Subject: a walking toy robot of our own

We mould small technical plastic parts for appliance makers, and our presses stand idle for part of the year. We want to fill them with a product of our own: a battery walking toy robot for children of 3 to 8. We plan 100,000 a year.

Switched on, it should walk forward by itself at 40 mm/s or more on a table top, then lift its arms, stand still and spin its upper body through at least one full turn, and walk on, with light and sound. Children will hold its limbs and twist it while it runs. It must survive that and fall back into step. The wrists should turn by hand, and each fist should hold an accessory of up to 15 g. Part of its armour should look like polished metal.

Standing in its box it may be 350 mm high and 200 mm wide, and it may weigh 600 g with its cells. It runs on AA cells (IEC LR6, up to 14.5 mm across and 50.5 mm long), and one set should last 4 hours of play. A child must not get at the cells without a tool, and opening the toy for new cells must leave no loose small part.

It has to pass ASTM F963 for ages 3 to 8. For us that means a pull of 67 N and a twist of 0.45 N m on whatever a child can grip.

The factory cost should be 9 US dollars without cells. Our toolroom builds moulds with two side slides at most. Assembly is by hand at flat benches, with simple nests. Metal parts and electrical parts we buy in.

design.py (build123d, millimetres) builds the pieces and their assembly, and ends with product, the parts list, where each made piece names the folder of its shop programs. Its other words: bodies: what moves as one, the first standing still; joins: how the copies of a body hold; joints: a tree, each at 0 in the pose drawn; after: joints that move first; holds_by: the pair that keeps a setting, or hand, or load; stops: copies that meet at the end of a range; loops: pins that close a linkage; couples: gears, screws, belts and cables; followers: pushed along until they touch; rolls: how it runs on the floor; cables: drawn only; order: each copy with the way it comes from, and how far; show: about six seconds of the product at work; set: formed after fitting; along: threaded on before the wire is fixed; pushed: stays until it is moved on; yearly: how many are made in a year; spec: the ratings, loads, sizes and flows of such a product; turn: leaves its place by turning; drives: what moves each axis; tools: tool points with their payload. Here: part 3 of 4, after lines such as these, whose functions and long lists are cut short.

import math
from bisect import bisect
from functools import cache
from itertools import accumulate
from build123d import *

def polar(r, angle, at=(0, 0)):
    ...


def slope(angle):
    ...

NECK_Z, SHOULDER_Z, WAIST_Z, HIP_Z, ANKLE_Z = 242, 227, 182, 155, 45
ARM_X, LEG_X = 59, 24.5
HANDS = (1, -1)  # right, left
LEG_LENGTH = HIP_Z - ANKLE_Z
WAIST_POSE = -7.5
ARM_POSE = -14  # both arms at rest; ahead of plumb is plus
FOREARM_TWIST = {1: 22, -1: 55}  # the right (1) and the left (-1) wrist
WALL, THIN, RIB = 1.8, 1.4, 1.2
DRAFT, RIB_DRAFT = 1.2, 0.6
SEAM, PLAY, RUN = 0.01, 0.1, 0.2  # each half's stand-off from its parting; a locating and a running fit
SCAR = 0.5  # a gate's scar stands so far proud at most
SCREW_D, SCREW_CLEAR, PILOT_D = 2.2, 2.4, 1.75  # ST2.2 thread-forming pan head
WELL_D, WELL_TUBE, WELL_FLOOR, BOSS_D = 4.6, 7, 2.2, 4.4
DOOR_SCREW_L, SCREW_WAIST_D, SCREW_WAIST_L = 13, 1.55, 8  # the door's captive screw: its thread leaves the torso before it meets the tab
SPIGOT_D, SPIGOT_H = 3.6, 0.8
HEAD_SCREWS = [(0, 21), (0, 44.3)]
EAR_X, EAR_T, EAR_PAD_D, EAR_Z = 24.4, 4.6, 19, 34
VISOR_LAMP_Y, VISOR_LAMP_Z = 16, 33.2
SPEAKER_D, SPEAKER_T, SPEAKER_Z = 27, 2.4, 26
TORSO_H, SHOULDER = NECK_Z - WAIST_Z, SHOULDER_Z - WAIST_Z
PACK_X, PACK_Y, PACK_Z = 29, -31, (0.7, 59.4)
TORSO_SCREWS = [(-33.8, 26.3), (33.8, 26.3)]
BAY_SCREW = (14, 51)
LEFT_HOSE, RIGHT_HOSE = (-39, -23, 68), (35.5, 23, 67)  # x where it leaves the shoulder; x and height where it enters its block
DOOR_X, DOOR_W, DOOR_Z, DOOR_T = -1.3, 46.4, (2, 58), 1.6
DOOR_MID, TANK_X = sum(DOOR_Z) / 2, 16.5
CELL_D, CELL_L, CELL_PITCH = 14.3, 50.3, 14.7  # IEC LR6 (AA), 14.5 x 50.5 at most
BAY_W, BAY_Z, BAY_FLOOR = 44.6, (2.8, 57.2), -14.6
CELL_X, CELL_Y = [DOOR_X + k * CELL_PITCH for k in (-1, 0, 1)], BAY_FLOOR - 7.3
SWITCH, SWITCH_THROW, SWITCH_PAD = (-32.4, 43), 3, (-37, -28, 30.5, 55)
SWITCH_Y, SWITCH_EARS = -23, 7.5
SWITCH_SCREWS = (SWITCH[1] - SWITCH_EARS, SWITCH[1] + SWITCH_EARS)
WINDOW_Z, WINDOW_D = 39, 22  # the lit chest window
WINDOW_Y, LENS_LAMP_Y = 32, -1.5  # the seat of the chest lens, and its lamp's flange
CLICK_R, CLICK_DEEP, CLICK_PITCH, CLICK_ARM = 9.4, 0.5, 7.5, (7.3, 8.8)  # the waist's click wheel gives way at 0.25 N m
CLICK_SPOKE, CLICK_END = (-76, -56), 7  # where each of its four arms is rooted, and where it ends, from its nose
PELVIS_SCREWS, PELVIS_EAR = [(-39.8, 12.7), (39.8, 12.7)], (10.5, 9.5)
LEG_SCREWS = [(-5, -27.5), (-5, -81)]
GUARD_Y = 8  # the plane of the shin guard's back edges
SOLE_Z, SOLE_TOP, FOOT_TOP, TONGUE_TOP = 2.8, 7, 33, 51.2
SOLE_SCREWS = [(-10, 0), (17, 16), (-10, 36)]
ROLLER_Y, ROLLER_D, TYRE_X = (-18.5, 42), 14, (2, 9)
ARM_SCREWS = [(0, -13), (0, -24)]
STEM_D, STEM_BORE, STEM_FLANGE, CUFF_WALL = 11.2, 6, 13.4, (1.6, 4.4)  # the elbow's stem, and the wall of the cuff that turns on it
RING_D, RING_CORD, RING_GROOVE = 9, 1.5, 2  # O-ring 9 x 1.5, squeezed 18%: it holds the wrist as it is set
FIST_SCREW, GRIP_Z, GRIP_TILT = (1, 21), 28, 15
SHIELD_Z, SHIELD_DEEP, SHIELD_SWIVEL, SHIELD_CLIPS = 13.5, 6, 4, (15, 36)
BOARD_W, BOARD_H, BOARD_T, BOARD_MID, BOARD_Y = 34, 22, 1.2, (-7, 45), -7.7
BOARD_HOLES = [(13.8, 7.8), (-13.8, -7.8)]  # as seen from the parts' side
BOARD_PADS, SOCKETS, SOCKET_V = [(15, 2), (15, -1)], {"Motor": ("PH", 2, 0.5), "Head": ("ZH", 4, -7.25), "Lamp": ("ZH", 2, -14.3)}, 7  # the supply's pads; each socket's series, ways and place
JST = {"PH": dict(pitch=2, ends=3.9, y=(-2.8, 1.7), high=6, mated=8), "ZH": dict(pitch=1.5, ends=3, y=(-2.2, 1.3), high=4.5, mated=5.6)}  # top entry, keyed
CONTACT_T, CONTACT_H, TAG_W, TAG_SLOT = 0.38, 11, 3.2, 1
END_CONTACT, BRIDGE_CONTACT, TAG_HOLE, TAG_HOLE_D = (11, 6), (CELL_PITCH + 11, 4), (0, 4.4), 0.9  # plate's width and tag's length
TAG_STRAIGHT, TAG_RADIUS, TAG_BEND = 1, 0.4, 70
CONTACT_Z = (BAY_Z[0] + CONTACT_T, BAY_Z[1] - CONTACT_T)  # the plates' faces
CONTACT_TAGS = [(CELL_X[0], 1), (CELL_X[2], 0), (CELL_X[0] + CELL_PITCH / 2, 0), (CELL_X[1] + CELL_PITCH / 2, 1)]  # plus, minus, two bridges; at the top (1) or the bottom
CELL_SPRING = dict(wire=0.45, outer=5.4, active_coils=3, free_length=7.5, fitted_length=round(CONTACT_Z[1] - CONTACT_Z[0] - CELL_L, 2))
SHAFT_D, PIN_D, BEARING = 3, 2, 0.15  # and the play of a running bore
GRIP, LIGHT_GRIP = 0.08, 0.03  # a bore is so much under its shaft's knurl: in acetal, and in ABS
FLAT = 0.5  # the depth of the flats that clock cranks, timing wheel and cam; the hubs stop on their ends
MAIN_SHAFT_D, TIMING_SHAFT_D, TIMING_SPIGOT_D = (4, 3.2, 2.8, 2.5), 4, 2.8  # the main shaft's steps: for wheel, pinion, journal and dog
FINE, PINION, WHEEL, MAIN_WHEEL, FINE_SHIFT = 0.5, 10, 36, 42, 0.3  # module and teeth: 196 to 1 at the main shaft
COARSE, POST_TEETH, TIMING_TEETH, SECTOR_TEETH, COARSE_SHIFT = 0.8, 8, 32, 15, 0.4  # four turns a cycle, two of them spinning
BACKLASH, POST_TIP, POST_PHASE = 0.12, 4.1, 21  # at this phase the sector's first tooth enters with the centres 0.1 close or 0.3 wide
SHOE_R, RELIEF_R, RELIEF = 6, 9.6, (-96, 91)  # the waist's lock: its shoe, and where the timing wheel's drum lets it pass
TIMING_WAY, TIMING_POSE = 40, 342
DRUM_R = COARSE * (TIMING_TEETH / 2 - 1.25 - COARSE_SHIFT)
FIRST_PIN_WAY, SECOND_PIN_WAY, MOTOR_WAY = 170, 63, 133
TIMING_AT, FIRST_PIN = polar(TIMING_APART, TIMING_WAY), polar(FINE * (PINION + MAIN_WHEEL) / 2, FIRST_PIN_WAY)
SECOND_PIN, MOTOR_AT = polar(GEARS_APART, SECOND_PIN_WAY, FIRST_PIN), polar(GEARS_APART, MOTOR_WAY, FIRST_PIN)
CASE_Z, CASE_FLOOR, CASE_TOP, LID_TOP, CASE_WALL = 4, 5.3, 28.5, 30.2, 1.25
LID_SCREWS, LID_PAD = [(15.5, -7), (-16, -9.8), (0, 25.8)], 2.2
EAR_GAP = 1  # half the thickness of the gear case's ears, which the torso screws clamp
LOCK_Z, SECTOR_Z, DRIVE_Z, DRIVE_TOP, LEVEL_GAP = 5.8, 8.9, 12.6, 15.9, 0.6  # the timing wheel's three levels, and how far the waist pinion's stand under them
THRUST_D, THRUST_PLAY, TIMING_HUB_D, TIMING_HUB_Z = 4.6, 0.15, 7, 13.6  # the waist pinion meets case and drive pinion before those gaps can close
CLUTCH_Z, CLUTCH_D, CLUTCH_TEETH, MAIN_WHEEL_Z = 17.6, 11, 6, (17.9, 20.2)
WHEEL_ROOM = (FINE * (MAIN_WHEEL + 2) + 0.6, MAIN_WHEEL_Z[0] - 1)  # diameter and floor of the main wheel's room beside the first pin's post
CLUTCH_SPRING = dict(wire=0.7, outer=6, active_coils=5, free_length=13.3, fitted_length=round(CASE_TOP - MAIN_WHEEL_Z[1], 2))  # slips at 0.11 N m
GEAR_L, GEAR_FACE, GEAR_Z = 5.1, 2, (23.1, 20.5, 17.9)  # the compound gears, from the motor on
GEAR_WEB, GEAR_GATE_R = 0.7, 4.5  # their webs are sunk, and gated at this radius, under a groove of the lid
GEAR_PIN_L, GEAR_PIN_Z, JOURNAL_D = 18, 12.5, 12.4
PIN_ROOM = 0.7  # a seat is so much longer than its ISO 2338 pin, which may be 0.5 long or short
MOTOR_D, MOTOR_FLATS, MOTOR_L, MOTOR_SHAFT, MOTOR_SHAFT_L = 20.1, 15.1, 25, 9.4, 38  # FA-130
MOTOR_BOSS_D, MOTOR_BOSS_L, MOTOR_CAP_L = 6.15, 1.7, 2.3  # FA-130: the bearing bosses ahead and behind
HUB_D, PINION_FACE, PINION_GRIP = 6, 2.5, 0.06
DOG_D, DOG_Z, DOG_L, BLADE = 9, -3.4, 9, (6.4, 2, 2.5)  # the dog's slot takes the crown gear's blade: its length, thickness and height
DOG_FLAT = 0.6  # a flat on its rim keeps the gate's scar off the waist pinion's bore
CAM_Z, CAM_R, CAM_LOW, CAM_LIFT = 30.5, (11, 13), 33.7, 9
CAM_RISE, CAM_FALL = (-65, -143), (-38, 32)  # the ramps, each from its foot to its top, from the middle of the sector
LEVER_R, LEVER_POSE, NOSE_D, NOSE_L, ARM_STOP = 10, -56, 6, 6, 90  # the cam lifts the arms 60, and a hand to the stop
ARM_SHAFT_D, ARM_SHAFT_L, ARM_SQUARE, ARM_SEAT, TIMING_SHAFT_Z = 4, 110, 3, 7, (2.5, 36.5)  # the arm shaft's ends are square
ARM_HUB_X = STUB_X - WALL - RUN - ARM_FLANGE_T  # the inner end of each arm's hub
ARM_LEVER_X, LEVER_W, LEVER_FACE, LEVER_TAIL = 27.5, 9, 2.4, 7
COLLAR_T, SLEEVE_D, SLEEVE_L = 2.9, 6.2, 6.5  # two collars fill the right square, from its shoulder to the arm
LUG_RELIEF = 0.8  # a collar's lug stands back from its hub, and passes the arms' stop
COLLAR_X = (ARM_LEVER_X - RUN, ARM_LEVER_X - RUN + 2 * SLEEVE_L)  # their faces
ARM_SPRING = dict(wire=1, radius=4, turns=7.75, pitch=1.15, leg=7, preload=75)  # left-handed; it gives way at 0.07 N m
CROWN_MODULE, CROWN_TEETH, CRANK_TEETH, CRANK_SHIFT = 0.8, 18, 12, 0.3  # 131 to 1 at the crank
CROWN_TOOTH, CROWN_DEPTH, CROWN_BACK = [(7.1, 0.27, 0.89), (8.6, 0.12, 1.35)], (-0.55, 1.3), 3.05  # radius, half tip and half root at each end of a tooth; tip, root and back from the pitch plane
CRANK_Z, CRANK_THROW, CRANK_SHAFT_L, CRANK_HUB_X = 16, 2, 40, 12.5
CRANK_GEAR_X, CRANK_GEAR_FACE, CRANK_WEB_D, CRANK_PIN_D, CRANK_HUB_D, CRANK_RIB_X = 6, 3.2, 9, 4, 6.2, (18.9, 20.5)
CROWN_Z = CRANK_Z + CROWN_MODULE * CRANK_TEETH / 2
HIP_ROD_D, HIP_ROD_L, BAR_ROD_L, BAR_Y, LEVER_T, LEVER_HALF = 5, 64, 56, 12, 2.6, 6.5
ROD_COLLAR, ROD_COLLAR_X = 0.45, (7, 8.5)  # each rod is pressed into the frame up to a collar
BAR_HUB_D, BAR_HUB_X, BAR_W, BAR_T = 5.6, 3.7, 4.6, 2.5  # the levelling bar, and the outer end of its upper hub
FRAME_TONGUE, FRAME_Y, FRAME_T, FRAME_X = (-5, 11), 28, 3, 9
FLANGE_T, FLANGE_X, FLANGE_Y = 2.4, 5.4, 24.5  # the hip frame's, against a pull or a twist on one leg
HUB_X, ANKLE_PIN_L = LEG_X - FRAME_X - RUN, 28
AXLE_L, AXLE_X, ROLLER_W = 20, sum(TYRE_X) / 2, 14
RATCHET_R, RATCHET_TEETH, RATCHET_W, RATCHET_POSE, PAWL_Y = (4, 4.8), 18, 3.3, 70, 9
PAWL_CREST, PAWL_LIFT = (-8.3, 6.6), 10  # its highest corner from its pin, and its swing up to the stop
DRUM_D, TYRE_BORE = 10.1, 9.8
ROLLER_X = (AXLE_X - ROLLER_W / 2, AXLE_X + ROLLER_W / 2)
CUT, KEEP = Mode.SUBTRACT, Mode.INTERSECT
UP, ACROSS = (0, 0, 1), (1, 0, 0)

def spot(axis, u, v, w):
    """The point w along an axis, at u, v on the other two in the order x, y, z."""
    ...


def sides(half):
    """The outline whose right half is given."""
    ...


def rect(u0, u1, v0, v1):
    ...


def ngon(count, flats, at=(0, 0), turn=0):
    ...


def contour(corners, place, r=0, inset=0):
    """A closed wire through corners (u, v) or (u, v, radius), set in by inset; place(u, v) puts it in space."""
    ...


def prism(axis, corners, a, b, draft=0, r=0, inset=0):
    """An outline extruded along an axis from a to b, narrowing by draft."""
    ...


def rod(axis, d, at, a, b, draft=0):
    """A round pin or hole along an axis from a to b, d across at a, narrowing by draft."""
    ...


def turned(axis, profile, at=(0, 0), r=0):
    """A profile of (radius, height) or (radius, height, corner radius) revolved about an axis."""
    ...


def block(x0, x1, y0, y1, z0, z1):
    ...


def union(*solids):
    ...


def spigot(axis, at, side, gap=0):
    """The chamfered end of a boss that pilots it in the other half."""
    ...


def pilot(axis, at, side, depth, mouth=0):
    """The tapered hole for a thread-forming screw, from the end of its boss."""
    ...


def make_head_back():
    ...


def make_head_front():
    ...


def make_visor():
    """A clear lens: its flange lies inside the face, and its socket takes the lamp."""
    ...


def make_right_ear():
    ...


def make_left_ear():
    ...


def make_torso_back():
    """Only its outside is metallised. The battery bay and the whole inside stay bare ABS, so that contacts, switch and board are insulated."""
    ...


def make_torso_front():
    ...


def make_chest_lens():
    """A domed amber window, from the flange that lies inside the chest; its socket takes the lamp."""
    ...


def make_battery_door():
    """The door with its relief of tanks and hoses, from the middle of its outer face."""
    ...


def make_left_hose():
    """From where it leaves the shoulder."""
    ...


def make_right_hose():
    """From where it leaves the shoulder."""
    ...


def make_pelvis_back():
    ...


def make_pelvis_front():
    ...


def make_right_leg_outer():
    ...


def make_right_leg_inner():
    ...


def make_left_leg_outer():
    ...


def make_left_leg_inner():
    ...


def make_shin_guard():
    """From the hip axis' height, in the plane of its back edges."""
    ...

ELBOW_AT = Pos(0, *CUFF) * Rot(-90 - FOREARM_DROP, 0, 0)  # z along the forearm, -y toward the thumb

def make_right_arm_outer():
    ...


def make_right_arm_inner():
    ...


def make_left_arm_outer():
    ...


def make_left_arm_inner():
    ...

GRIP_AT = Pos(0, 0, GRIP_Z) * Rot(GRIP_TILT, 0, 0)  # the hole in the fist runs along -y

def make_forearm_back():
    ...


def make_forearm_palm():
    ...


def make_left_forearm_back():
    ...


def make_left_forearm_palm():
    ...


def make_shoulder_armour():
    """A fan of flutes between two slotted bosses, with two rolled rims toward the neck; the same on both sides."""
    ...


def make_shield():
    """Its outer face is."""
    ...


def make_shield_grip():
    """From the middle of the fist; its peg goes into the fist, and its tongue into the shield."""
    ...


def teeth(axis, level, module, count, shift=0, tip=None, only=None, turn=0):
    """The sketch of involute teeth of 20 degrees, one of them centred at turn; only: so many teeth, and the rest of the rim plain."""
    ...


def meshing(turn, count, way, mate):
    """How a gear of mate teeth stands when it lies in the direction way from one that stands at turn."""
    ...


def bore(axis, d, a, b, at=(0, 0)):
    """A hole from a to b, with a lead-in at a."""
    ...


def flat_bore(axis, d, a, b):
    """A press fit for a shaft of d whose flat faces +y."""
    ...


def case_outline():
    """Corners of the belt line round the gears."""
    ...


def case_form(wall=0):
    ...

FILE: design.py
def make_gear_case():
    """From the waist seam, on the waist axis."""
    seats = ((FIRST_PIN, GEAR_Z[2] - PLAY), (SECOND_PIN, GEAR_Z[1] - PLAY))
    with BuildPart() as case:
        add(case_form())
        add([rod("z", BOSS_D + 0.4, at, CASE_TOP, CASE_TOP - 5.6, RIB_DRAFT) for at in LID_SCREWS])
        # the ears that the torso's screws clamp
        blade = union(*(prism("z", rect(-40, 40, -EAR_GAP, EAR_GAP), CASE_TOP - 0.7, z, RIB_DRAFT) for z in (20, 32)))
        add([blade & prism("y", [(x / 2, z - 3.2), (x * 1.09, z - 3.2, 2.5), (x * 1.09, z + 3.2, 2.5), (x * 0.92, z + 3.2), (x * 0.9, CASE_TOP), (x / 2, CASE_TOP)], -2, 2) for x, z in TORSO_SCREWS])
        add([rod("y", SPIGOT_D + PLAY, at, -2, 2) for at in TORSO_SCREWS], mode=CUT)
        add(case_form(CASE_WALL), mode=CUT)
        # posts for the gear pins, cored from below
        for at, top in seats:
            add(rod("z", 4.2, at, top, CASE_Z + 0.5, -RIB_DRAFT))
            add([bore("z", PIN_D + PLAY / 2, top, GEAR_PIN_Z, at), rod("z", 2.2, at, CASE_Z - 1, GEAR_PIN_Z - RIB, RIB_DRAFT)], mode=CUT)
        add(rod("z", WHEEL_ROOM[0], (0, 0), WHEEL_ROOM[1], MAIN_WHEEL_Z[1], -DRAFT), mode=CUT)
        add([rod("z", 5.6, TIMING_AT, CASE_Z + 0.5, TIMING_SHAFT_Z[0] - PLAY, DRAFT), *(Pos(0, 0, CASE_TOP) * spigot("z", at, -1) for at in LID_SCREWS)])
        add([pilot("z", at, -1, 7, CASE_TOP) for at in LID_SCREWS], mode=CUT)
        add([rod("z", JOURNAL_D + RUN, (0, 0), 0, 7), bore("z", TIMING_SPIGOT_D + BEARING, CASE_FLOOR, 0, TIMING_AT)], mode=CUT)
        # the timing wheel's thrust ring keeps its gate's scar off the floor
        with BuildSketch(Plane.XY.offset(LOCK_Z)), Locations(TIMING_AT):
            Circle(TIMING_HUB_D / 2)
            Circle(TIMING_SHAFT_D / 2 + 0.3, mode=CUT)
        extrude(amount=CASE_Z + 0.5 - LOCK_Z)
    return case.part


def motor_can(a, b, grow=0, draft=0):
    flat = MOTOR_FLATS / 2 + grow
    return rod("z", MOTOR_D + 2 * grow, (0, 0), a, b, draft) & prism("z", rect(-15, 15, -flat, flat), a, b, draft)


def make_gear_case_lid():
    """From its underside, on the waist axis; the foot of the sleeve grips the motor."""
    thick, pins, pin_top = LID_TOP - CASE_TOP, (FIRST_PIN, SECOND_PIN), GEAR_PIN_Z + GEAR_PIN_L + PIN_ROOM - CASE_TOP
    with BuildPart() as lid:
        add(prism("z", case_outline(), 0, thick, inset=-0.25))
        with BuildSketch():
            with Locations(*LID_SCREWS):
                Circle(BOSS_D / 2 + 0.5)
        extrude(amount=LID_PAD)
        add([rod("z", 2 * PIN_D, at, 0, pin_top + 1, DRAFT) for at in pins])
        with Locations(MOTOR_AT):
            add(motor_can(0, thick + 8, THIN + 0.2, DRAFT))
            add([motor_can(thick, 12, -GRIP / 2), motor_can(thick + 2.7, 12, 0.1, -DRAFT)], mode=CUT)
        for d, at in ((MOTOR_BOSS_D + PLAY, MOTOR_AT), (HUB_D + BEARING, (0, 0)), (TIMING_SHAFT_D + BEARING, TIMING_AT)):
            add(bore("z", d, 0, thick + 0.1, at), mode=CUT)
        add([bore("z", PIN_D + PLAY / 2, 0, pin_top, at) for at in pins], mode=CUT)
        with BuildSketch(), Locations(FIRST_PIN):
            Circle(GEAR_GATE_R + 1)
            Circle(GEAR_GATE_R - 1, mode=CUT)
        extrude(amount=SCAR, mode=CUT)
        with Locations(Plane.XY.rotated((180, 0, 0))), Locations(*((x, -y) for x, y in LID_SCREWS)):
            CounterBoreHole(SCREW_CLEAR / 2, (SPIGOT_D + PLAY) / 2, SPIGOT_H + PLAY, 3)
    return lid.part


def make_motor_pinion():
    with BuildPart() as pinion:
        extrude(teeth("z", 0, FINE, PINION, FINE_SHIFT), amount=PINION_FACE, dir=UP)
        with BuildSketch():
            Circle(1.9)
        extrude(amount=-PINION_FACE)
        add(bore("z", PIN_D - PINION_GRIP, PINION_FACE, -3), mode=CUT)
    return pinion.part


def make_compound_gear():
    with BuildPart() as gear:
        extrude(teeth("z", 0, FINE, PINION, FINE_SHIFT), amount=GEAR_L - GEAR_FACE, dir=UP)
        extrude(teeth("z", GEAR_L - GEAR_FACE, FINE, WHEEL, -FINE_SHIFT), amount=GEAR_FACE, dir=UP)
        add(turned("z", [(2.4, GEAR_L + 1), (2.6, GEAR_L - GEAR_WEB), (6.8, GEAR_L - GEAR_WEB), (7, GEAR_L + 1)]), mode=CUT)  # the web
        add(bore("z", PIN_D + PLAY, GEAR_L, -1), mode=CUT)
    return gear.part


def clutch_tooth(play=0):
    return prism("x", sides([(1.1 + play, -0.2), (0.2 + play, 0.7 + play)]), 3.2 - 2 * play, CLUTCH_D / 2 - 0.4 + 12 * play)


def make_main_wheel():
    """From its clutch face. It turns free on the main shaft, and the spring holds its notches on the drive pinion's teeth."""
    z0, z1 = (z - CLUTCH_Z for z in MAIN_WHEEL_Z)
    with BuildPart() as wheel:
        with BuildSketch():
            Circle(CLUTCH_D / 2)
        extrude(amount=z0)
        extrude(teeth("z", z0, FINE, MAIN_WHEEL, -FINE_SHIFT), amount=z1 - z0, dir=UP)
        add(turned("z", [(3.5, z1 + 1), (3.7, z1 - 1), (8.2, z1 - 1), (8.4, z1 + 1)]), mode=CUT)  # the web
        with PolarLocations(0, CLUTCH_TEETH):
            add(clutch_tooth(0.04), mode=CUT)
        add(bore("z", MAIN_SHAFT_D[0] + BEARING, 0, 8), mode=CUT)
    return wheel.part


def make_drive_pinion():
    """From its clutch face."""
    with BuildPart() as pinion:
        with BuildSketch():
            Circle(CLUTCH_D / 2)
        extrude(amount=-RIB)
        extrude(teeth("z", DRIVE_Z - CLUTCH_Z, COARSE, POST_TEETH, COARSE_SHIFT, POST_TIP), amount=CLUTCH_Z - RIB - DRIVE_Z, dir=UP)
        with PolarLocations(0, CLUTCH_TEETH):
            add(clutch_tooth())
        add(bore("z", MAIN_SHAFT_D[1] - GRIP, 0, -8), mode=CUT)
    return pinion.part


def make_timing_wheel():
    """From the case's floor: a lock drum, a sector that spins the torso, and a full ring of teeth."""
    lock, sector, drive, top, hub = (z - CASE_FLOOR for z in (LOCK_Z, SECTOR_Z, DRIVE_Z, DRIVE_TOP, TIMING_HUB_Z))
    first_tooth = -(SECTOR_TEETH - 1) * 180 / TIMING_TEETH
    with BuildPart() as wheel:
        extrude(teeth("z", drive, COARSE, TIMING_TEETH, -COARSE_SHIFT), amount=top - drive, dir=UP)
        extrude(teeth("z", sector, COARSE, TIMING_TEETH, -COARSE_SHIFT, only=SECTOR_TEETH, turn=first_tooth), amount=drive - sector, dir=UP)
        add(rod("z", 2 * DRUM_R - 0.02, (0, 0), sector, lock, DRAFT))
        with BuildSketch():  # the drum is cut back under the sector
            Polygon((0, 0), *(polar(20, angle) for angle in (RELIEF[0], -45, 45, RELIEF[1])), align=None)
            Circle(RELIEF_R, mode=CUT)
        extrude(amount=sector, mode=CUT)
        add(turned("z", [(TIMING_HUB_D / 2, top + 1), (TIMING_HUB_D / 2 + 0.15, lock + 1.5), (8.1, lock + 1.5), (8.2, sector + 1.5), (9.7, sector + 1.5), (9.85, top + 1)]), mode=CUT)  # the web
        add([flat_bore("z", TIMING_SHAFT_D, hub, -1), rod("z", TIMING_SHAFT_D + 0.6, (0, 0), hub, top + 1, -DRAFT)], mode=CUT)
    return wheel.part


def click_arm(top):
    """A sprung arm on its spoke, with the nose on +x that drops between the pelvis' teeth."""
    (inner, outer), lean = CLICK_ARM, (top + 1) * slope(RIB_DRAFT)
    def fan(r, a, b):
        ring = turned("z", [(r + lean, -1), (outer - lean, -1), (outer, top), (r, top)])
        return ring & prism("z", [polar(4, a), polar(14, a), polar(14, b), polar(4, b)], top, -1, RIB_DRAFT)
    nose = prism("z", [(outer - 0.2, -0.82), (CLICK_R - 0.07, -0.06), (CLICK_R - 0.07, 0.06), (outer - 0.2, 0.82)], top, -1)
    return union(fan(JOURNAL_D / 2 - 0.5, *CLICK_SPOKE), fan(inner, CLICK_SPOKE[1] - 5, CLICK_END), nose)


def make_waist_pinion():
    """From the waist seam. Its click wheel stands in the pelvis; the timing wheel's drum holds the hollow of its shoe."""
    foot, ring, top = CASE_Z - THRUST_PLAY, SECTOR_Z - LEVEL_GAP, DRIVE_Z - LEVEL_GAP
    with BuildPart() as post:
        add([rod("z", JOURNAL_D, (0, 0), foot, -1, RIB_DRAFT), rod("z", JOURNAL_D, (0, 0), foot, CASE_FLOOR)])
        with PolarLocations(0, 4, 90 - 3 * CLICK_PITCH):
            add(click_arm(foot))
        with BuildSketch(Plane.XY.offset(CASE_FLOOR)):
            Circle(SHOE_R)
            with Locations(TIMING_AT):
                Circle(DRUM_R + BACKLASH, mode=CUT)
        extrude(amount=ring - CASE_FLOOR)
        extrude(teeth("z", ring, COARSE, POST_TEETH, COARSE_SHIFT, POST_TIP, turn=TIMING_WAY + POST_PHASE), amount=top - ring, dir=UP)
        add(rod("z", THRUST_D, (0, 0), top, DRIVE_Z - THRUST_PLAY))
        room, journal = DOG_D / 2 + 0.4, (MAIN_SHAFT_D[2] + BEARING) / 2  # for the dog, and over it for the main shaft
        add(turned("z", [(0, -2), (room, -2), (room - 0.15, 2.6), (3.3, 3), (3.2, 5.8), (journal, 6.2), (journal, DRIVE_Z - 0.5), (journal + 0.3, DRIVE_Z), (0, DRIVE_Z)]), mode=CUT)
    return post.part


def make_drive_dog():
    """From its underside; its slot drops over the crown gear's blade when the torso's drive is set on the pelvis.
    Its hub ends under the waist pinion's journal, which keeps the main shaft from rising."""
    length, thick, high = BLADE
    with BuildPart() as dog:
        with BuildSketch():
            Circle(DOG_D / 2)
            with Locations((0, DOG_D / 2)):
                Rectangle(DOG_D, 2 * DOG_FLAT, mode=CUT)
        extrude(amount=high + RIB)
        add(rod("z", HUB_D, (0, 0), high + RIB, DOG_L, DRAFT))
        with BuildSketch():
            Rectangle(length + RUN + 0.05, thick + RUN + 0.05)
        extrude(amount=high, mode=CUT)
        add(bore("z", MAIN_SHAFT_D[3] - GRIP, DOG_L, high), mode=CUT)
    return dog.part


def cam_track():
    """What is taken off the cam's ring: down one ramp, along the low dwell, and up the other."""
    def rise(angle):
        up, down = ((angle - foot) / (top - foot) for foot, top in (CAM_RISE, CAM_FALL))
        return CAM_LOW - CAM_Z + CAM_LIFT * (max(down, 0) if up <= 0 else (up * up / 0.4 if up < 0.2 else up - 0.1) / 0.9)
    cut = lambda angles: [Wire.make_polygon([(*polar(r, a), z) for r, z in ((9.5, rise(a)), (14.5, rise(a)), (14.5, 16), (9.5, 16))]) for a in angles]
    span = lambda a, b, count: [a + (b - a) * k / count for k in range(count + 1)]
    return [Solid.make_loft(cut(span(CAM_RISE[1] - 5, CAM_RISE[0], 10))), Solid.make_loft(cut(span(CAM_FALL[0], CAM_FALL[1] + 5, 12))),
            Solid.revolve(Face(cut([CAM_RISE[0]])[0]), CAM_FALL[0] - CAM_RISE[0], Axis.Z)]


def make_arm_cam():
    top, (inner, outer) = CAM_LOW + CAM_LIFT - CAM_Z, CAM_R
    with BuildPart() as cam:
        add(turned("z", [(0, 0), (outer + 0.1, 0), (outer - 0.05, top), (inner + 0.1, top), (inner - 0.05, THIN, 0.5), (TIMING_HUB_D / 2 + 0.1, THIN, 0.5), (TIMING_HUB_D / 2, TIMING_SHAFT_Z[1] - CAM_Z), (0, TIMING_SHAFT_Z[1] - CAM_Z)]))
        for cutter in cam_track():
            add(cutter, mode=CUT)
        add(flat_bore("z", TIMING_SHAFT_D, 0, 8), mode=CUT)
    return cam.part


def make_arm_lever():
    """It turns free on a collar's sleeve, and its nose rides on the cam. The spring presses on its peg, and holds its tail to the collar's lug."""
    half, seat = LEVER_W / 2, ARM_SPRING["radius"] + ARM_SPRING["wire"] / 2
    with BuildPart() as lever:
        with BuildSketch():
            with BuildLine():
                Polyline((NOSE_D / 2, LEVER_R), (half, 0), (LEVER_TAIL, -seat), (LEVER_TAIL, -LEVER_TAIL), (-half, -LEVER_TAIL), (-half, 0), (-NOSE_D / 2, LEVER_R), close=True)
            make_face()
            with Locations((0, LEVER_R)):
                Circle(NOSE_D / 2 + 0.3)
        extrude(amount=LEVER_FACE)
        add([rod("z", NOSE_D, (0, LEVER_R), 0, -NOSE_L, RIB_DRAFT), block(LEVER_TAIL / 2, LEVER_TAIL, -LEVER_TAIL, -seat, LEVER_FACE, LEVER_FACE + 2.2)])
        add([bore("z", SLEEVE_D + BEARING, 0, 8), rod("z", 3, (0, LEVER_R), 3, 1.4 - NOSE_L, RIB_DRAFT)], mode=CUT)
    return lever.part


def make_arm_collar():
    """From its face, square on the arm shaft. The lug of one is the lever's stop; that of the other takes the spring's far leg."""
    half, lug, square = LEVER_W / 2, (-LEVER_W / 2 - 2, -LEVER_W / 2 - 0.02, -LEVER_TAIL, -LEVER_TAIL + 3), (ARM_SQUARE + PLAY / 2) / 2
    with BuildPart() as collar:
        with BuildSketch():
            Circle(half)
            Polygon((0, 0), (-half + 0.2, 0), (lug[0], lug[3]), (lug[0], lug[2]), (lug[1], lug[2]), (0, -half + 0.2), align=None)
        extrude(amount=LUG_RELIEF - COLLAR_T)
        with BuildSketch():
            Circle(half)
        extrude(amount=-COLLAR_T)
        add([rod("z", SLEEVE_D, (0, 0), 0, SLEEVE_L, RIB_DRAFT), block(*lug, 0, LEVER_FACE + RUN)])
        add([prism("z", rect(-square, square, -square, square), 0, z, -RIB_DRAFT) for z in (-COLLAR_T - 1, SLEEVE_L + 1)], mode=CUT)
    return collar.part


def make_arm_spring():
    """From the middle of its first turn, as fitted."""
    r, leg, high = ARM_SPRING["radius"], ARM_SPRING["leg"], ARM_SPRING["turns"] * ARM_SPRING["pitch"]
    helix = Edge.make_helix(ARM_SPRING["pitch"], high, r, lefthand=True).rotate(Axis.Z, -90)
    with BuildPart() as spring:
        with BuildSketch(Plane(helix @ 0, z_dir=helix % 0)):
            Circle(ARM_SPRING["wire"] / 2)
        sweep(path=helix, is_frenet=True)
        add([rod("x", ARM_SPRING["wire"], (-r, 0), 0, leg), rod("y", ARM_SPRING["wire"], (r, high), 0, -leg)])
    return spring.part


def make_hip_frame():
    """From the hip axis: a flanged web with bosses for both rods and the crank shaft, and a stub for the crown gear."""
    seat = CROWN_Z - 1.3
    with BuildPart() as frame:
        add(prism("x", sides([(FRAME_Y, FRAME_TONGUE[0], 0.6), (FRAME_Y, FRAME_TONGUE[1], 0.6), (8, FRAME_TONGUE[1], 3), (2.4, seat)]), -FRAME_T / 2, FRAME_T / 2))
        add([prism("x", rect(-FLANGE_Y, FLANGE_Y, z, z + FLANGE_T), 0, hand * FLANGE_X, RIB_DRAFT) for z in (FRAME_TONGUE[0], FRAME_TONGUE[1] - FLANGE_T) for hand in HANDS])
        for d, at, left, right in ((HIP_ROD_D + 3.4, (0, 0), FRAME_X, FRAME_X), (6.4, (BAR_Y, 0), FRAME_X, FRAME_X), (5.8, (0, CRANK_Z), CRANK_HUB_X - RUN, 5.8)):
            add([rod("x", d, at, 0, -left, RIB_DRAFT), rod("x", d, at, 0, right, RIB_DRAFT)])
        add(turned("z", [(0, CRANK_Z + 2), (2.3, CRANK_Z + 2), (2.3, seat), (SHAFT_D / 2, seat), (SHAFT_D / 2, seat + 2.6), (SHAFT_D / 2 - 0.3, seat + 2.9), (0, seat + 2.9)]))
        for d, at in ((HIP_ROD_D, (0, 0)), (SHAFT_D, (BAR_Y, 0))):
            add([bore("x", d - GRIP, ROD_COLLAR_X[0], -12, at), *(rod("x", d + 2 * ROD_COLLAR + RUN, at, way * ROD_COLLAR_X[0], way * 12, -DRAFT) for way in (1, -1))], mode=CUT)
        add([bore("x", SHAFT_D + BEARING, 5.8, -14, (0, CRANK_Z)), rod("x", SHAFT_D + RUN, (0, CRANK_Z), -2, -14, -RIB_DRAFT)], mode=CUT)
    return frame.part


def make_crown_gear():
    """From its pitch plane, teeth down; the ring on its back runs under a rib of the pelvis, which keeps it in mesh."""
    (inner, *_), (outer, *_) = CROWN_TOOTH
    tip, root = CROWN_DEPTH
    tooth = Solid.make_loft([contour(sides([(land, tip), (foot, root)]), lambda u, v: Vector(r, u, v)) for r, land, foot in CROWN_TOOTH], ruled=True)
    with BuildPart() as crown:
        add([rod("z", 2 * outer + 1, (0, 0), root - 0.05, 2.5), rod("z", 5.6, (0, 0), -1.25, root), turned("z", rect(inner - 0.7, inner + 0.5, 2, CROWN_BACK))])
        with PolarLocations(0, CROWN_TEETH, 180 / CROWN_TEETH):
            add(tooth)
        add(prism("x", sides([(BLADE[1] / 2, 2), (BLADE[1] / 2, 2.3 + BLADE[2]), (BLADE[1] / 2 - 0.2, 2.5 + BLADE[2])]), -BLADE[0] / 2, BLADE[0] / 2))
        add(bore("z", SHAFT_D + BEARING, -1.25, 1.7), mode=CUT)
    return crown.part


def make_crank_gear():
    with BuildPart() as gear:
        extrude(teeth("x", 0, CROWN_MODULE, CRANK_TEETH, CRANK_SHIFT), amount=CRANK_GEAR_FACE, dir=ACROSS)
        add(rod("x", HUB_D, (0, 0), CRANK_GEAR_FACE, CRANK_HUB_X - CRANK_GEAR_X, DRAFT))
        add(flat_bore("x", SHAFT_D, 0, 8), mode=CUT)
    return gear.part


def make_crank():
    """From the face of its hub, which runs in the pelvis' ribs."""
    web = LEG_X - LEVER_T / 2 - RUN - CRANK_HUB_X
    with BuildPart() as crank:
        with BuildSketch(Plane.YZ.offset(web)):
            Circle(CRANK_WEB_D / 2)
        extrude(amount=-2)
        add(rod("x", CRANK_HUB_D, (0, 0), web - 2, 0, RIB_DRAFT))
        with BuildSketch(Plane.YZ.offset(web)):
            with Locations((0, CRANK_THROW)):
                Circle(CRANK_PIN_D / 2)
        extrude(amount=LEVER_T + PLAY)
        chamfer(crank.faces().sort_by(Axis.X)[-1].edges(), 0.3)
        add(flat_bore("x", SHAFT_D, 0, web - 1.8), mode=CUT)
    return crank.part


def make_leg_lever():
    """On the hip axis; the crank pin runs in its slot, and the leg's upper screw holds its tail."""
    y, z = LEG_SCREWS[0]
    with BuildPart() as lever:
        with BuildSketch(Plane.YZ):
            with BuildLine():
                FilletPolyline((-5, CRANK_Z + 6.4), (-LEVER_HALF, 0), (y - 3.6, z - 3.6), (y + 3.2, z - 3.6), (LEVER_HALF, 0), (5, CRANK_Z + 6.4), radius=2.5, close=True)
            make_face()
            with Locations((0, CRANK_Z)):
                SlotCenterToCenter(2 * CRANK_THROW + 0.6, CRANK_PIN_D + BEARING, 90, mode=CUT)
            Circle((HIP_ROD_D + BEARING) / 2, mode=CUT)
            with Locations((y, z)):
                Circle((SPIGOT_D + PLAY) / 2, mode=CUT)
        extrude(amount=LEVER_T / 2, both=True)
    return lever.part


def make_levelling_bar():
    """From its upper eye; with the leg it makes the parallelogram that keeps the sole flat."""
    r = (SHAFT_D + BEARING) / 2
    with BuildPart() as bar:
        with BuildSketch(Plane.YZ):
            with Locations((0, -LEG_LENGTH / 2)):
                Rectangle(BAR_W, LEG_LENGTH)
            with Locations((0, 0), (0, -LEG_LENGTH)):
                Circle(3.1)
        extrude(amount=BAR_T / 2, both=True)
        # a rib on each face against buckling, and the hubs
        add([prism("x", rect(-0.8, 0.8, 2.5 - LEG_LENGTH, -2.5), 0, way * 2.6, DRAFT) for way in (1, -1)])
        add([*(rod("x", 5.8, (0, -LEG_LENGTH), 0, way * 5.2, RIB_DRAFT) for way in (1, -1)), *(rod("x", BAR_HUB_D, (0, 0), 0, x, RIB_DRAFT) for x in (-HUB_X, BAR_HUB_X))])
        funnel = turned("x", [(0, 6), (r, 6), (r, -2), (r + 0.14, 1.2 - HUB_X), (r + 0.55, -HUB_X), (0, -HUB_X)])
        add([funnel, bore("x", 2 * r, 5.2, -6, (0, -LEG_LENGTH))], mode=CUT)
    return bar.part


def make_roller():
    """A drum for the tyre between two ratchets, so that it serves both feet."""
    ratchet = [polar(r, RATCHET_POSE + 360 * k / RATCHET_TEETH + lag) for k in range(RATCHET_TEETH) for r, lag in ((RATCHET_R[1], -2.5), (RATCHET_R[1], 0), (RATCHET_R[0], 0))]
    with BuildPart() as roller:
        for way in (1, -1):
            add([prism("x", ratchet, way * (ROLLER_W / 2 - RATCHET_W), way * ROLLER_W / 2), rod("x", DRUM_D, (0, 0), 0, way * (ROLLER_W / 2 - RATCHET_W), RIB_DRAFT)])
            add(turned("x", [(1.95, way * 8), (2.05, way * 0.7), (3.05, way * 0.7), (3.15, way * 8)]), mode=CUT)
        add(bore("x", PIN_D + BEARING, ROLLER_W / 2, -8), mode=CUT)
    return roller.part


def make_tyre():
    with BuildPart() as tyre:
        with BuildSketch(Plane.YZ):
            Circle(ROLLER_D / 2)
            Circle(TYRE_BORE / 2, mode=CUT)
        extrude(amount=(TYRE_X[1] - TYRE_X[0]) / 2, both=True)
        fillet(tyre.edges().filter_by(GeomType.CIRCLE).group_by(SortBy.RADIUS)[-1], 0.5)
    return tyre.part


def make_pawl():
    """From its pin, ahead of the roller. Its weight keeps the hook on the ratchet, and a backward pull draws it deeper in."""
    tip, throat = (polar(r, RATCHET_POSE + lag, (-PAWL_Y, 0)) for r, lag in ((4.14, 3), (5.2, 4)))
    with BuildPart() as pawl:
        with BuildSketch(Plane.YZ):
            with BuildLine():
                Polyline(tip, throat, (-5.5, 4), (-3.7, 1.7), (-1, -1.2), (1.3, 1.3), (-4.3, 5.9), PAWL_CREST, (-9.3, 5.7), close=True)
            make_face()
            Circle(2)
            Circle((PIN_D + BEARING) / 2, mode=CUT)
        extrude(amount=RATCHET_W / 2 - 0.05, both=True)
    return pawl.part


def shaft_profile(z, *steps):
    """From z upward through steps of (diameter, end), with both ends pointed."""
    (first, _), (last, top) = steps[0], steps[-1]
    corners = [(d / 2, level) for (d, end), start in zip(steps, [z, *(end for _, end in steps)]) for level in (start, end)]
    return [(0, z), (first / 2 - 0.3, z), (first / 2, z + 0.4), *corners[1:-1], (last / 2, top - 0.4), (last / 2 - 0.3, top), (0, top)]


def collared(d, length):
    return shaft_profile(-length / 2, (d, ROD_COLLAR_X[0]), (d + 2 * ROD_COLLAR, ROD_COLLAR_X[1]), (d, length / 2))


def flat_section(d):
    return rect(-d, d, -d, d / 2 - FLAT)


def spun(profile, section=None, spans=()):
    """A piece turned about z, and cut down to a section over each span."""
    with BuildPart() as piece:
        with BuildSketch(Plane.XZ):
            with BuildLine():
                Polyline(*profile, close=True)
            make_face()
        revolve(axis=Axis.Z)
        for a, b in spans:
            add(block(-10, 10, -10, 10, a, b) - prism("z", section, a, b), mode=CUT)
    return piece.part


MAIN_STEPS = (DOG_Z + BLADE[2], DOG_Z + DOG_L + RUN, DRIVE_Z, CLUTCH_Z, CASE_TOP)
MAIN_SHAFT = shaft_profile(MAIN_STEPS[0], *zip(MAIN_SHAFT_D[::-1], MAIN_STEPS[1:]), (HUB_D, CASE_TOP + 1.4))
TIMING_SHAFT = shaft_profile(TIMING_SHAFT_Z[0], (TIMING_SPIGOT_D, CASE_FLOOR + RUN), (TIMING_SHAFT_D, TIMING_SHAFT_Z[1]))
CRANK_SHAFT, ARM_SHAFT = (shaft_profile(-length / 2, (d, length / 2)) for d, length in ((SHAFT_D, CRANK_SHAFT_L), (ARM_SHAFT_D, ARM_SHAFT_L)))
HIP_ROD, BAR_ROD = collared(HIP_ROD_D, HIP_ROD_L), collared(SHAFT_D, BAR_ROD_L)
TIMING_FLATS = flat_section(TIMING_SHAFT_D), [(TIMING_SHAFT_Z[0], TIMING_HUB_Z), (CAM_Z, TIMING_SHAFT_Z[1])]
CRANK_FLATS = flat_section(SHAFT_D), [(CRANK_GEAR_X, CRANK_SHAFT_L / 2), (-CRANK_SHAFT_L / 2, -CRANK_HUB_X)]
ARM_SQUARES = ngon(4, ARM_SQUARE, turn=45), [(COLLAR_X[0] - COLLAR_T, ARM_SHAFT_L / 2), (-ARM_SHAFT_L / 2, -ARM_HUB_X)]


def make_main_shaft():
    """From the waist seam. Each hub passes the steps below its own; the head seats the clutch spring and runs in the lid."""
    return spun(MAIN_SHAFT)


def make_timing_shaft():
    """From the waist seam."""
    return spun(TIMING_SHAFT, *TIMING_FLATS)


def make_arm_shaft():
    return spun(ARM_SHAFT, *ARM_SQUARES)


def make_crank_shaft():
    return spun(CRANK_SHAFT, *CRANK_FLATS)


def make_hip_rod():
    return spun(HIP_ROD)


def make_bar_rod():
    return spun(BAR_ROD)


def coil(spring):
    with BuildPart() as piece:
        with BuildSketch():
            Circle(spring["outer"] / 2)
            Circle(spring["outer"] / 2 - spring["wire"], mode=CUT)
        extrude(amount=spring["fitted_length"])
    return piece.part


def make_clutch_spring():
    return coil(CLUTCH_SPRING)


def make_cell_spring():
    return coil(CELL_SPRING)


# ================================================================ electrics
def contact_outline(width, tag):
    """The flat blank. The plate stands on the bay's floor at y = 0, and its tag goes through the floor."""
    half = TAG_W / 2 - PLAY
    return sides([(width / 2, -CONTACT_H, 1.5), (width / 2, 0, 0.5), (half, 0, 0), (half, tag, 0)])


def contact(width, tag, eye=False):
    """As fitted: the tag is bent over behind the floor, and a wire is soldered into its eye."""
    with BuildPart() as piece:
        add(prism("z", contact_outline(width, TAG_STRAIGHT), 0, CONTACT_T))
        with BuildSketch(Plane.XZ.offset(-TAG_STRAIGHT)):
            with Locations((0, CONTACT_T / 2)):
                Rectangle(TAG_W - 2 * PLAY, CONTACT_T)
        revolve(axis=Axis((0, TAG_STRAIGHT, CONTACT_T + TAG_RADIUS), ACROSS), revolution_arc=TAG_BEND)
        add(TAG_LEG * block(PLAY - TAG_W / 2, TAG_W / 2 - PLAY, TAG_STRAIGHT + TAG_ARC, tag, 0, CONTACT_T))
        if eye:
            add(TAG_LEG * rod("z", TAG_HOLE_D, TAG_HOLE, -1, 1), mode=CUT)
    return piece.part


TAG_ARC = math.radians(TAG_BEND) * (TAG_RADIUS + CONTACT_T / 2)
TAG_LEG = Pos(0, TAG_STRAIGHT, CONTACT_T + TAG_RADIUS) * Rot(TAG_BEND, 0, 0) * Pos(0, -TAG_STRAIGHT - TAG_ARC, -CONTACT_T - TAG_RADIUS)  # from the blank to the bent leg


def make_end_contact():
    return contact(*END_CONTACT, eye=True)


def make_bridge_contact():
    return contact(*BRIDGE_CONTACT)


def make_board():
    with BuildPart() as board:
        with BuildSketch():
            Rectangle(BOARD_W, BOARD_H)
            with Locations(*BOARD_HOLES):
                Circle(SCREW_CLEAR / 2, mode=CUT)
        extrude(amount=BOARD_T)
    return board.part


# ---------------------------------------------------------------- bought parts
def make_motor():
    """From its front face; the shaft points to -z."""
    with BuildPart() as motor:
        add([motor_can(0, MOTOR_L), rod("z", MOTOR_BOSS_D, (0, 0), -MOTOR_BOSS_L, 0), rod("z", 10, (0, 0), MOTOR_L, MOTOR_L + MOTOR_CAP_L)])
        add([block(x - 0.8, x + 0.8, 7, 9.7, 23.2, 23.6) for x in (-4.5, 4.5)])
        add(rod("z", PIN_D + 0.04, (0, 0), -2, 0) + rod("z", 12.4, (0, 0), 0.6, 19.4) + rod("z", PIN_D + 0.04, (0, 0), -1, MOTOR_SHAFT_L), mode=CUT)
    return motor.part


def make_motor_rotor():
    return spun([(0, -MOTOR_SHAFT), (1, -MOTOR_SHAFT), (1, 0.7), (6, 0.7), (6, 19.3), (1, 19.3), (1, MOTOR_SHAFT_L - MOTOR_SHAFT), (0, MOTOR_SHAFT_L - MOTOR_SHAFT)])


def make_switch():
    """From the face of its mounting plate; an SS-12F15 slide switch."""
    with BuildPart() as switch:
        add([block(-2.5, 2.5, 0, 0.5, -9.7, 9.7), block(-2.5, 2.5, 0.5, 5, -5.2, 5.2), *(block(-0.2, 0.2, 5, 8.5, z - 0.6, z + 0.6) for z in (-3, 0, 3))])
        add([block(-1.95, 1.95, -1, 0.5, -1.8 - SWITCH_THROW / 2, 1.8 + SWITCH_THROW / 2), block(-2.2, 2.2, 0.5, 3, -4.6, 4.6)], mode=CUT)
        add([rod("y", SCREW_CLEAR, (0, z), -1, 1) for z in (-SWITCH_EARS, SWITCH_EARS)], mode=CUT)
    return switch.part


def make_switch_slider():
    with BuildPart() as slider:
        add([block(-1.9, 1.9, -10.4, 0.55, -1.8, 1.8), block(-2.15, 2.15, 0.55, 2.95, -3, 3)])
        add([block(-2, 2, -11, -10.1, z - 0.2, z + 0.2) for z in (-0.9, 0, 0.9)], mode=CUT)
    return slider.part


def housing(series, ways):
    """The outline of a socket round its row of pins, and that of the plug in it, with its key."""
    size = JST[series]
    half, (back, front) = (size["pitch"] * (ways - 1) + size["ends"]) / 2, size["y"]
    return rect(-half, half, back, front), sides([(half - 0.5, back + 0.5), (half - 0.5, front - 0.5), (0.6, front - 0.5), (0.6, front)])

def jst_socket(name):
    """From the board's face; its pins are left out."""
    series, ways, _ = SOCKETS[name]
    outside, inside = housing(series, ways)
    with BuildPart() as socket:
        add(prism("z", outside, 0, JST[series]["high"]))
        add(prism("z", inside, RIB, JST[series]["mated"]), mode=CUT)
    return socket.part


def jst_plug(name):
    series, ways, _ = SOCKETS[name]
    outside, inside = housing(series, ways)
    with BuildPart() as plug:
        add([prism("z", inside, RIB, JST[series]["mated"], inset=-LIGHT_GRIP / 2), prism("z", outside, JST[series]["mated"] - 0.8, JST[series]["mated"])])
    return plug.part


def make_motor_socket():
    return jst_socket("Motor")


def make_motor_plug():
    return jst_plug("Motor")


def make_head_socket():
    return jst_socket("Head")


def make_head_plug():
    return jst_plug("Head")


def make_lamp_socket():
    return jst_socket("Lamp")


def make_lamp_plug():
    return jst_plug("Lamp")


def make_wrist_ring():
    with BuildPart() as ring:
        Torus((RING_D + RING_CORD) / 2, RING_CORD / 2)
    return ring.part


def make_speaker():
    r = SPEAKER_D / 2
    with BuildPart() as speaker:
        add(turned("z", [(0, 1.2), (4, 1.4), (r - 1.5, 0.4), (r - 1.5, 0), (r, 0), (r, SPEAKER_T), (6.5, SPEAKER_T), (6.5, SPEAKER_T + 2.4), (0, SPEAKER_T + 2.4)]))
        add([block(x - 1.2, x + 1.2, -1, 1, SPEAKER_T, SPEAKER_T + 0.5) for x in (-10, 10)])
    return speaker.part


def make_lamp():
    with BuildPart() as lamp:
        add([turned("z", [(0, 0), (1.9, 0), (1.9, 1), (1.5, 1), (1.5, 5.16, 1.49), (0, 5.16)]), block(-1.5, 1.5, -0.25, 0.25, -4, 0)])
    return lamp.part


def make_cell():
    r = CELL_D / 2
    return spun([(0, 0), (r - 0.4, 0), (r, 0.5), (r, 48.6), (r - 0.4, 49.1), (2.55, 49.1), (2.55, CELL_L), (0, CELL_L)])


def screw(length):
    with BuildPart() as piece:
        add(turned("z", [(0, -length), (0.2, -length), (SCREW_D / 2, 1.76 - length), (SCREW_D / 2, 0), (2.1, 0), (2.1, 1.06), (1.4, 1.83), (0, 1.83)]))
        add([Rot(0, 0, turn) * prism("y", sides([(0.3, 0.7), (1.15, 1.9)]), -0.25, 0.25) for turn in (0, 90)], mode=CUT)
    return piece.part


def make_long_screw():
    return screw(9.5)


def make_door_screw():
    with BuildPart() as piece:
        add(screw(DOOR_SCREW_L))
        add(turned("z", rect(SCREW_WAIST_D / 2, SCREW_D, -SCREW_WAIST_L, 0)), mode=CUT)
    return piece.part


def make_screw():
    return screw(6.5)


def make_short_screw():
    return screw(5)


def dowel(d, length):
    return spun([(0, 0), (0.4 * d, 0), (d / 2, d / 10), (d / 2, length - d / 10), (0.4 * d, length), (0, length)])


def make_gear_pin():
    return dowel(PIN_D, GEAR_PIN_L)


def make_axle():
    return dowel(PIN_D, AXLE_L)


def make_ankle_pin():
    return dowel(SHAFT_D, ANKLE_PIN_L)


def make_bar_pin():
    return dowel(SHAFT_D, ANKLE_PIN_L)


# ================================================================ places
TORSO_AT = Pos(0, 0, WAIST_Z) * Rot(0, 0, WAIST_POSE)
HEAD_AT, HIP_AT = TORSO_AT * Pos(0, 0, TORSO_H), Pos(0, 0, HIP_Z)
LEG_AT = {hand: Pos(hand * LEG_X, 0, HIP_Z) for hand in HANDS}
FOOT_AT = {hand: Pos(hand * LEG_X, 0, 0) for hand in HANDS}
ARM_AT = {hand: TORSO_AT * Pos(hand * ARM_X, 0, SHOULDER) * Rot(ARM_POSE, 0, 0) for hand in HANDS}
FOREARM_AT = {hand: ARM_AT[hand] * ELBOW_AT * Rot(0, 0, -FOREARM_TWIST[hand]) for hand in HANDS}
SHIELD_AT = FOREARM_AT[1] * GRIP_AT * Rot(0, -SHIELD_SWIVEL, 180)
BOARD_AT = TORSO_AT * Plane((BOARD_MID[0], BOARD_Y, BOARD_MID[1]), x_dir=(-1, 0, 0), z_dir=(0, 1, 0)).location
SWITCH_AT = TORSO_AT * Pos(SWITCH[0], SWITCH_Y, SWITCH[1])
ROLLERS_AT = [FOOT_AT[hand] * Pos(hand * AXLE_X, y, SOLE_TOP) for hand in HANDS for y in ROLLER_Y]
PAWLS_AT = [FOOT_AT[hand] * Pos(hand * (ROLLER_X[0] + RATCHET_W / 2), y + PAWL_Y, SOLE_TOP) for hand in HANDS for y in ROLLER_Y]
CONTACTS_AT = [TORSO_AT * Pos(x, BAY_FLOOR, BAY_Z[top]) * Rot(0, 180 * top, 0) for x, top in CONTACT_TAGS]
ALONG_X, AHEAD, BEHIND = Rot(0, 90, 0), Rot(-90, 0, 0), Rot(90, 0, 0)  # where a piece's z points
ARM_SHAFT_AT = TORSO_AT * Pos(0, 0, SHOULDER) * Rot(LEVER_POSE, 0, 0) * ALONG_X
SOCKET_AT = {name: BOARD_AT * Pos(u, SOCKET_V, BOARD_T) for name, (*_, u) in SOCKETS.items()}

# each gear's turn follows from the one that it drives
TIMING_TURN = TIMING_WAY + TIMING_POSE
MAIN_TURN = meshing(TIMING_TURN, TIMING_TEETH, TIMING_WAY + 180, POST_TEETH)
THIRD_TURN = meshing(MAIN_TURN, MAIN_WHEEL, FIRST_PIN_WAY, PINION)
SECOND_TURN = meshing(THIRD_TURN, WHEEL, SECOND_PIN_WAY, PINION)
FIRST_TURN = meshing(SECOND_TURN, WHEEL, SECOND_PIN_WAY + 180, PINION)
MOTOR_TURN = meshing(FIRST_TURN, WHEEL, MOTOR_WAY, PINION)
GEARS_AT = [TORSO_AT * Pos(*pin, z) * Rot(0, 0, turn) for pin, z, turn in zip((FIRST_PIN, SECOND_PIN, FIRST_PIN), GEAR_Z, (FIRST_TURN, SECOND_TURN, THIRD_TURN))]


def seat(axis, at, side, gap=0):
    """A screw on the floor of its well, with its head toward side."""
    return Plane(spot(axis, *at, side * (gap + WELL_FLOOR)), z_dir=spot(axis, 0, 0, side)).location


SCREWS_AT = {
    "Head screw": [HEAD_AT * seat("y", at, -1) for at in HEAD_SCREWS],
    "Torso screw": [*(TORSO_AT * seat("y", at, -1, EAR_GAP) for at in TORSO_SCREWS), TORSO_AT * seat("y", BAY_SCREW, -1)],
    "Pelvis screw": [HIP_AT * seat("y", at, -1) for at in PELVIS_SCREWS],
    "Leg screw": [LEG_AT[hand] * seat("x", at, -hand, gap) for hand in HANDS for at, gap in zip(LEG_SCREWS, (LEVER_T / 2, 0))],
    "Sole screw": [FOOT_AT[hand] * Pos(0, 0, SOLE_TOP) * seat("z", (hand * x, y), -1) for hand in HANDS for x, y in SOLE_SCREWS],
    "Arm screw": [ARM_AT[hand] * seat("x", at, -hand) for hand in HANDS for at in ARM_SCREWS],
    "Fist screw": [FOREARM_AT[hand] * seat("x", FIST_SCREW, hand) for hand in HANDS],
    "Lid screw": [TORSO_AT * Pos(*at, CASE_TOP + LID_PAD) for at in LID_SCREWS],
    "Board screw": [BOARD_AT * Pos(*at, BOARD_T) for at in BOARD_HOLES],
    "Switch screw": [TORSO_AT * Pos(SWITCH[0], SWITCH_Y + 0.5, z) * AHEAD for z in SWITCH_SCREWS],
}

if __name__ == "__main__":
    guard, armour, collar, ring = make_shin_guard(), make_shoulder_armour(), make_arm_collar(), make_wrist_ring()
    gear, crank, lever, bar, roller, tyre, pawl = make_compound_gear(), make_crank(), make_leg_lever(), make_levelling_bar(), make_roller(), make_tyre(), make_pawl()
    gear_pin, axle, ankle_pin, bar_pin, lamp, cell = make_gear_pin(), make_axle(), make_ankle_pin(), make_bar_pin(), make_lamp(), make_cell()
    end_contact, bridge_contact, cell_spring = make_end_contact(), make_bridge_contact(), make_cell_spring()
    long_screw, mid_screw, short_screw = make_long_screw(), make_screw(), make_short_screw()
    assembly = Compound(children=[
        HIP_AT * make_pelvis_back(),  # Pelvis back-1
        HIP_AT * make_pelvis_front(),  # Pelvis front-1
        HIP_AT * make_hip_frame(),  # Hip frame-1
        HIP_AT * ALONG_X * make_hip_rod(),  # Hip rod-1
        HIP_AT * Pos(0, BAR_Y, 0) * ALONG_X * make_bar_rod(),  # Bar rod-1
        HIP_AT * Pos(0, 0, CRANK_Z) * ALONG_X * make_crank_shaft(),  # Crank shaft-1
        HIP_AT * Pos(CRANK_GEAR_X, 0, CRANK_Z) * make_crank_gear(),  # Crank gear-1
        *[HIP_AT * Pos(hand * CRANK_HUB_X, 0, CRANK_Z) * Rot(0, 90 - 90 * hand, 0) * crank for hand in HANDS],  # Crank
        HIP_AT * Pos(0, 0, CROWN_Z) * make_crown_gear(),  # Crown gear-1
        TORSO_AT * make_waist_pinion(),  # Waist pinion-1
        TORSO_AT * make_gear_case(),  # Gear case-1
        TORSO_AT * Pos(0, 0, CASE_TOP) * make_gear_case_lid(),  # Gear case lid-1
        *[TORSO_AT * Pos(*at, GEAR_PIN_Z) * gear_pin for at in (FIRST_PIN, SECOND_PIN)],  # Gear pin
        TORSO_AT * Pos(*MOTOR_AT, LID_TOP) * make_motor(),  # Motor-1
        TORSO_AT * Pos(*MOTOR_AT, LID_TOP) * make_motor_rotor(),  # Motor rotor-1
        TORSO_AT * Pos(*MOTOR_AT, GEAR_Z[0] + GEAR_L - 2.6) * Rot(0, 0, MOTOR_TURN) * make_motor_pinion(),  # Motor pinion-1
        *[place * gear for place in GEARS_AT],  # Compound gear
        TORSO_AT * make_main_shaft(),  # Main shaft-1
        TORSO_AT * Pos(0, 0, MAIN_WHEEL_Z[1]) * make_clutch_spring(),  # Clutch spring-1
        TORSO_AT * Pos(0, 0, CLUTCH_Z) * Rot(0, 0, MAIN_TURN) * make_main_wheel(),  # Main wheel-1
        TORSO_AT * Pos(0, 0, CLUTCH_Z) * Rot(0, 0, MAIN_TURN) * make_drive_pinion(),  # Drive pinion-1
        Pos(0, 0, WAIST_Z + DOG_Z) * make_drive_dog(),  # Drive dog-1
        TORSO_AT * Pos(*TIMING_AT) * Rot(0, 0, TIMING_TURN) * make_timing_shaft(),  # Timing shaft-1
        TORSO_AT * Pos(*TIMING_AT, CASE_FLOOR) * Rot(0, 0, TIMING_TURN) * make_timing_wheel(),  # Timing wheel-1
        TORSO_AT * Pos(*TIMING_AT, CAM_Z) * Rot(0, 0, TIMING_TURN) * make_arm_cam(),  # Arm cam-1
        ARM_SHAFT_AT * make_arm_shaft(),  # Arm shaft-1
        ARM_SHAFT_AT * Pos(0, 0, ARM_LEVER_X) * make_arm_lever(),  # Arm lever-1
        *[ARM_SHAFT_AT * Pos(0, 0, x) * Rot(0, 180 * k, 0) * collar for k, x in enumerate(COLLAR_X)],  # Arm collar
        ARM_SHAFT_AT * Pos(0, 0, (ARM_LEVER_X + LEVER_FACE + COLLAR_X[1] - ARM_SPRING["turns"] * ARM_SPRING["pitch"]) / 2) * make_arm_spring(),  # Arm spring-1
        TORSO_AT * make_torso_back(),  # Torso back-1
        TORSO_AT * make_torso_front(),  # Torso front-1
        TORSO_AT * Pos(0, WINDOW_Y, WINDOW_Z) * make_chest_lens(),  # Chest lens-1
        TORSO_AT * Pos(0, WINDOW_Y + LENS_LAMP_Y - 1, WINDOW_Z) * AHEAD * lamp,  # Lamp-1
        TORSO_AT * Pos(DOOR_X, PACK_Y, DOOR_MID) * make_battery_door(),  # Battery door-1
        TORSO_AT * Pos(LEFT_HOSE[0], 0, TORSO_H) * make_left_hose(),  # Left hose-1
        TORSO_AT * Pos(RIGHT_HOSE[0], 0, TORSO_H) * make_right_hose(),  # Right hose-1
        *[place * end_contact for place in CONTACTS_AT[:2]],  # End contact
        *[place * bridge_contact for place in CONTACTS_AT[2:]],  # Bridge contact
        *[TORSO_AT * Pos(x, CELL_Y, CONTACT_Z[k % 2]) * Rot(180 * k, 0, 0) * cell_spring for k, x in enumerate(CELL_X)],  # Cell spring
        *[TORSO_AT * Pos(x, CELL_Y, CONTACT_Z[k % 2]) * Rot(180 * k, 0, 0) * Pos(0, 0, CELL_SPRING["fitted_length"]) * cell for k, x in enumerate(CELL_X)],  # Cell
        BOARD_AT * make_board(),  # Board-1
        SOCKET_AT["Motor"] * make_motor_socket(),  # Motor socket-1
        SOCKET_AT["Motor"] * make_motor_plug(),  # Motor plug-1
        SOCKET_AT["Head"] * make_head_socket(),  # Head socket-1
        SOCKET_AT["Head"] * make_head_plug(),  # Head plug-1
        SOCKET_AT["Lamp"] * make_lamp_socket(),  # Lamp socket-1
        SOCKET_AT["Lamp"] * make_lamp_plug(),  # Lamp plug-1
        SWITCH_AT * make_switch(),  # Switch-1
        SWITCH_AT * Pos(0, 0, -SWITCH_THROW / 2) * make_switch_slider(),  # Switch slider-1
        HEAD_AT * make_head_back(),  # Head back-1
        HEAD_AT * make_head_front(),  # Head front-1
        HEAD_AT * make_visor(),  # Visor-1
        HEAD_AT * Pos(0, VISOR_LAMP_Y - 1, VISOR_LAMP_Z) * AHEAD * lamp,  # Lamp-2
        HEAD_AT * Pos(0, 0, SPEAKER_Z) * make_speaker(),  # Speaker-1
        HEAD_AT * Pos(EAR_X, 0, 0) * make_right_ear(),  # Right ear-1
        HEAD_AT * Pos(-EAR_X, 0, 0) * make_left_ear(),  # Left ear-1
        ARM_AT[1] * make_right_arm_outer(),  # Right arm outer-1
        ARM_AT[1] * make_right_arm_inner(),  # Right arm inner-1
        ARM_AT[-1] * make_left_arm_outer(),  # Left arm outer-1
        ARM_AT[-1] * make_left_arm_inner(),  # Left arm inner-1
        *[ARM_AT[hand] * Rot(0, 0, 90 - 90 * hand) * armour for hand in HANDS],  # Shoulder armour
        *[FOREARM_AT[hand] * Pos(0, 0, sum(CUFF_WALL) / 2) * ring for hand in HANDS],  # Wrist ring
        FOREARM_AT[1] * make_forearm_back(),  # Forearm back-1
        FOREARM_AT[1] * make_forearm_palm(),  # Forearm palm-1
        FOREARM_AT[-1] * make_left_forearm_back(),  # Left forearm back-1
        FOREARM_AT[-1] * make_left_forearm_palm(),  # Left forearm palm-1
        SHIELD_AT * make_shield_grip(),  # Shield grip-1
        SHIELD_AT * Pos(0, 0, SHIELD_Z) * make_shield(),  # Shield-1
        LEG_AT[1] * make_right_leg_outer(),  # Right leg outer-1
        LEG_AT[1] * make_right_leg_inner(),  # Right leg inner-1
        LEG_AT[-1] * make_left_leg_outer(),  # Left leg outer-1
        LEG_AT[-1] * make_left_leg_inner(),  # Left leg inner-1
        *[LEG_AT[hand] * lever for hand in HANDS],  # Leg lever
        *[LEG_AT[hand] * Pos(0, BAR_Y, 0) * Rot(0, 0, 90 - 90 * hand) * bar for hand in HANDS],  # Levelling bar
        *[LEG_AT[hand] * Pos(0, GUARD_Y, 0) * guard for hand in HANDS],  # Shin guard
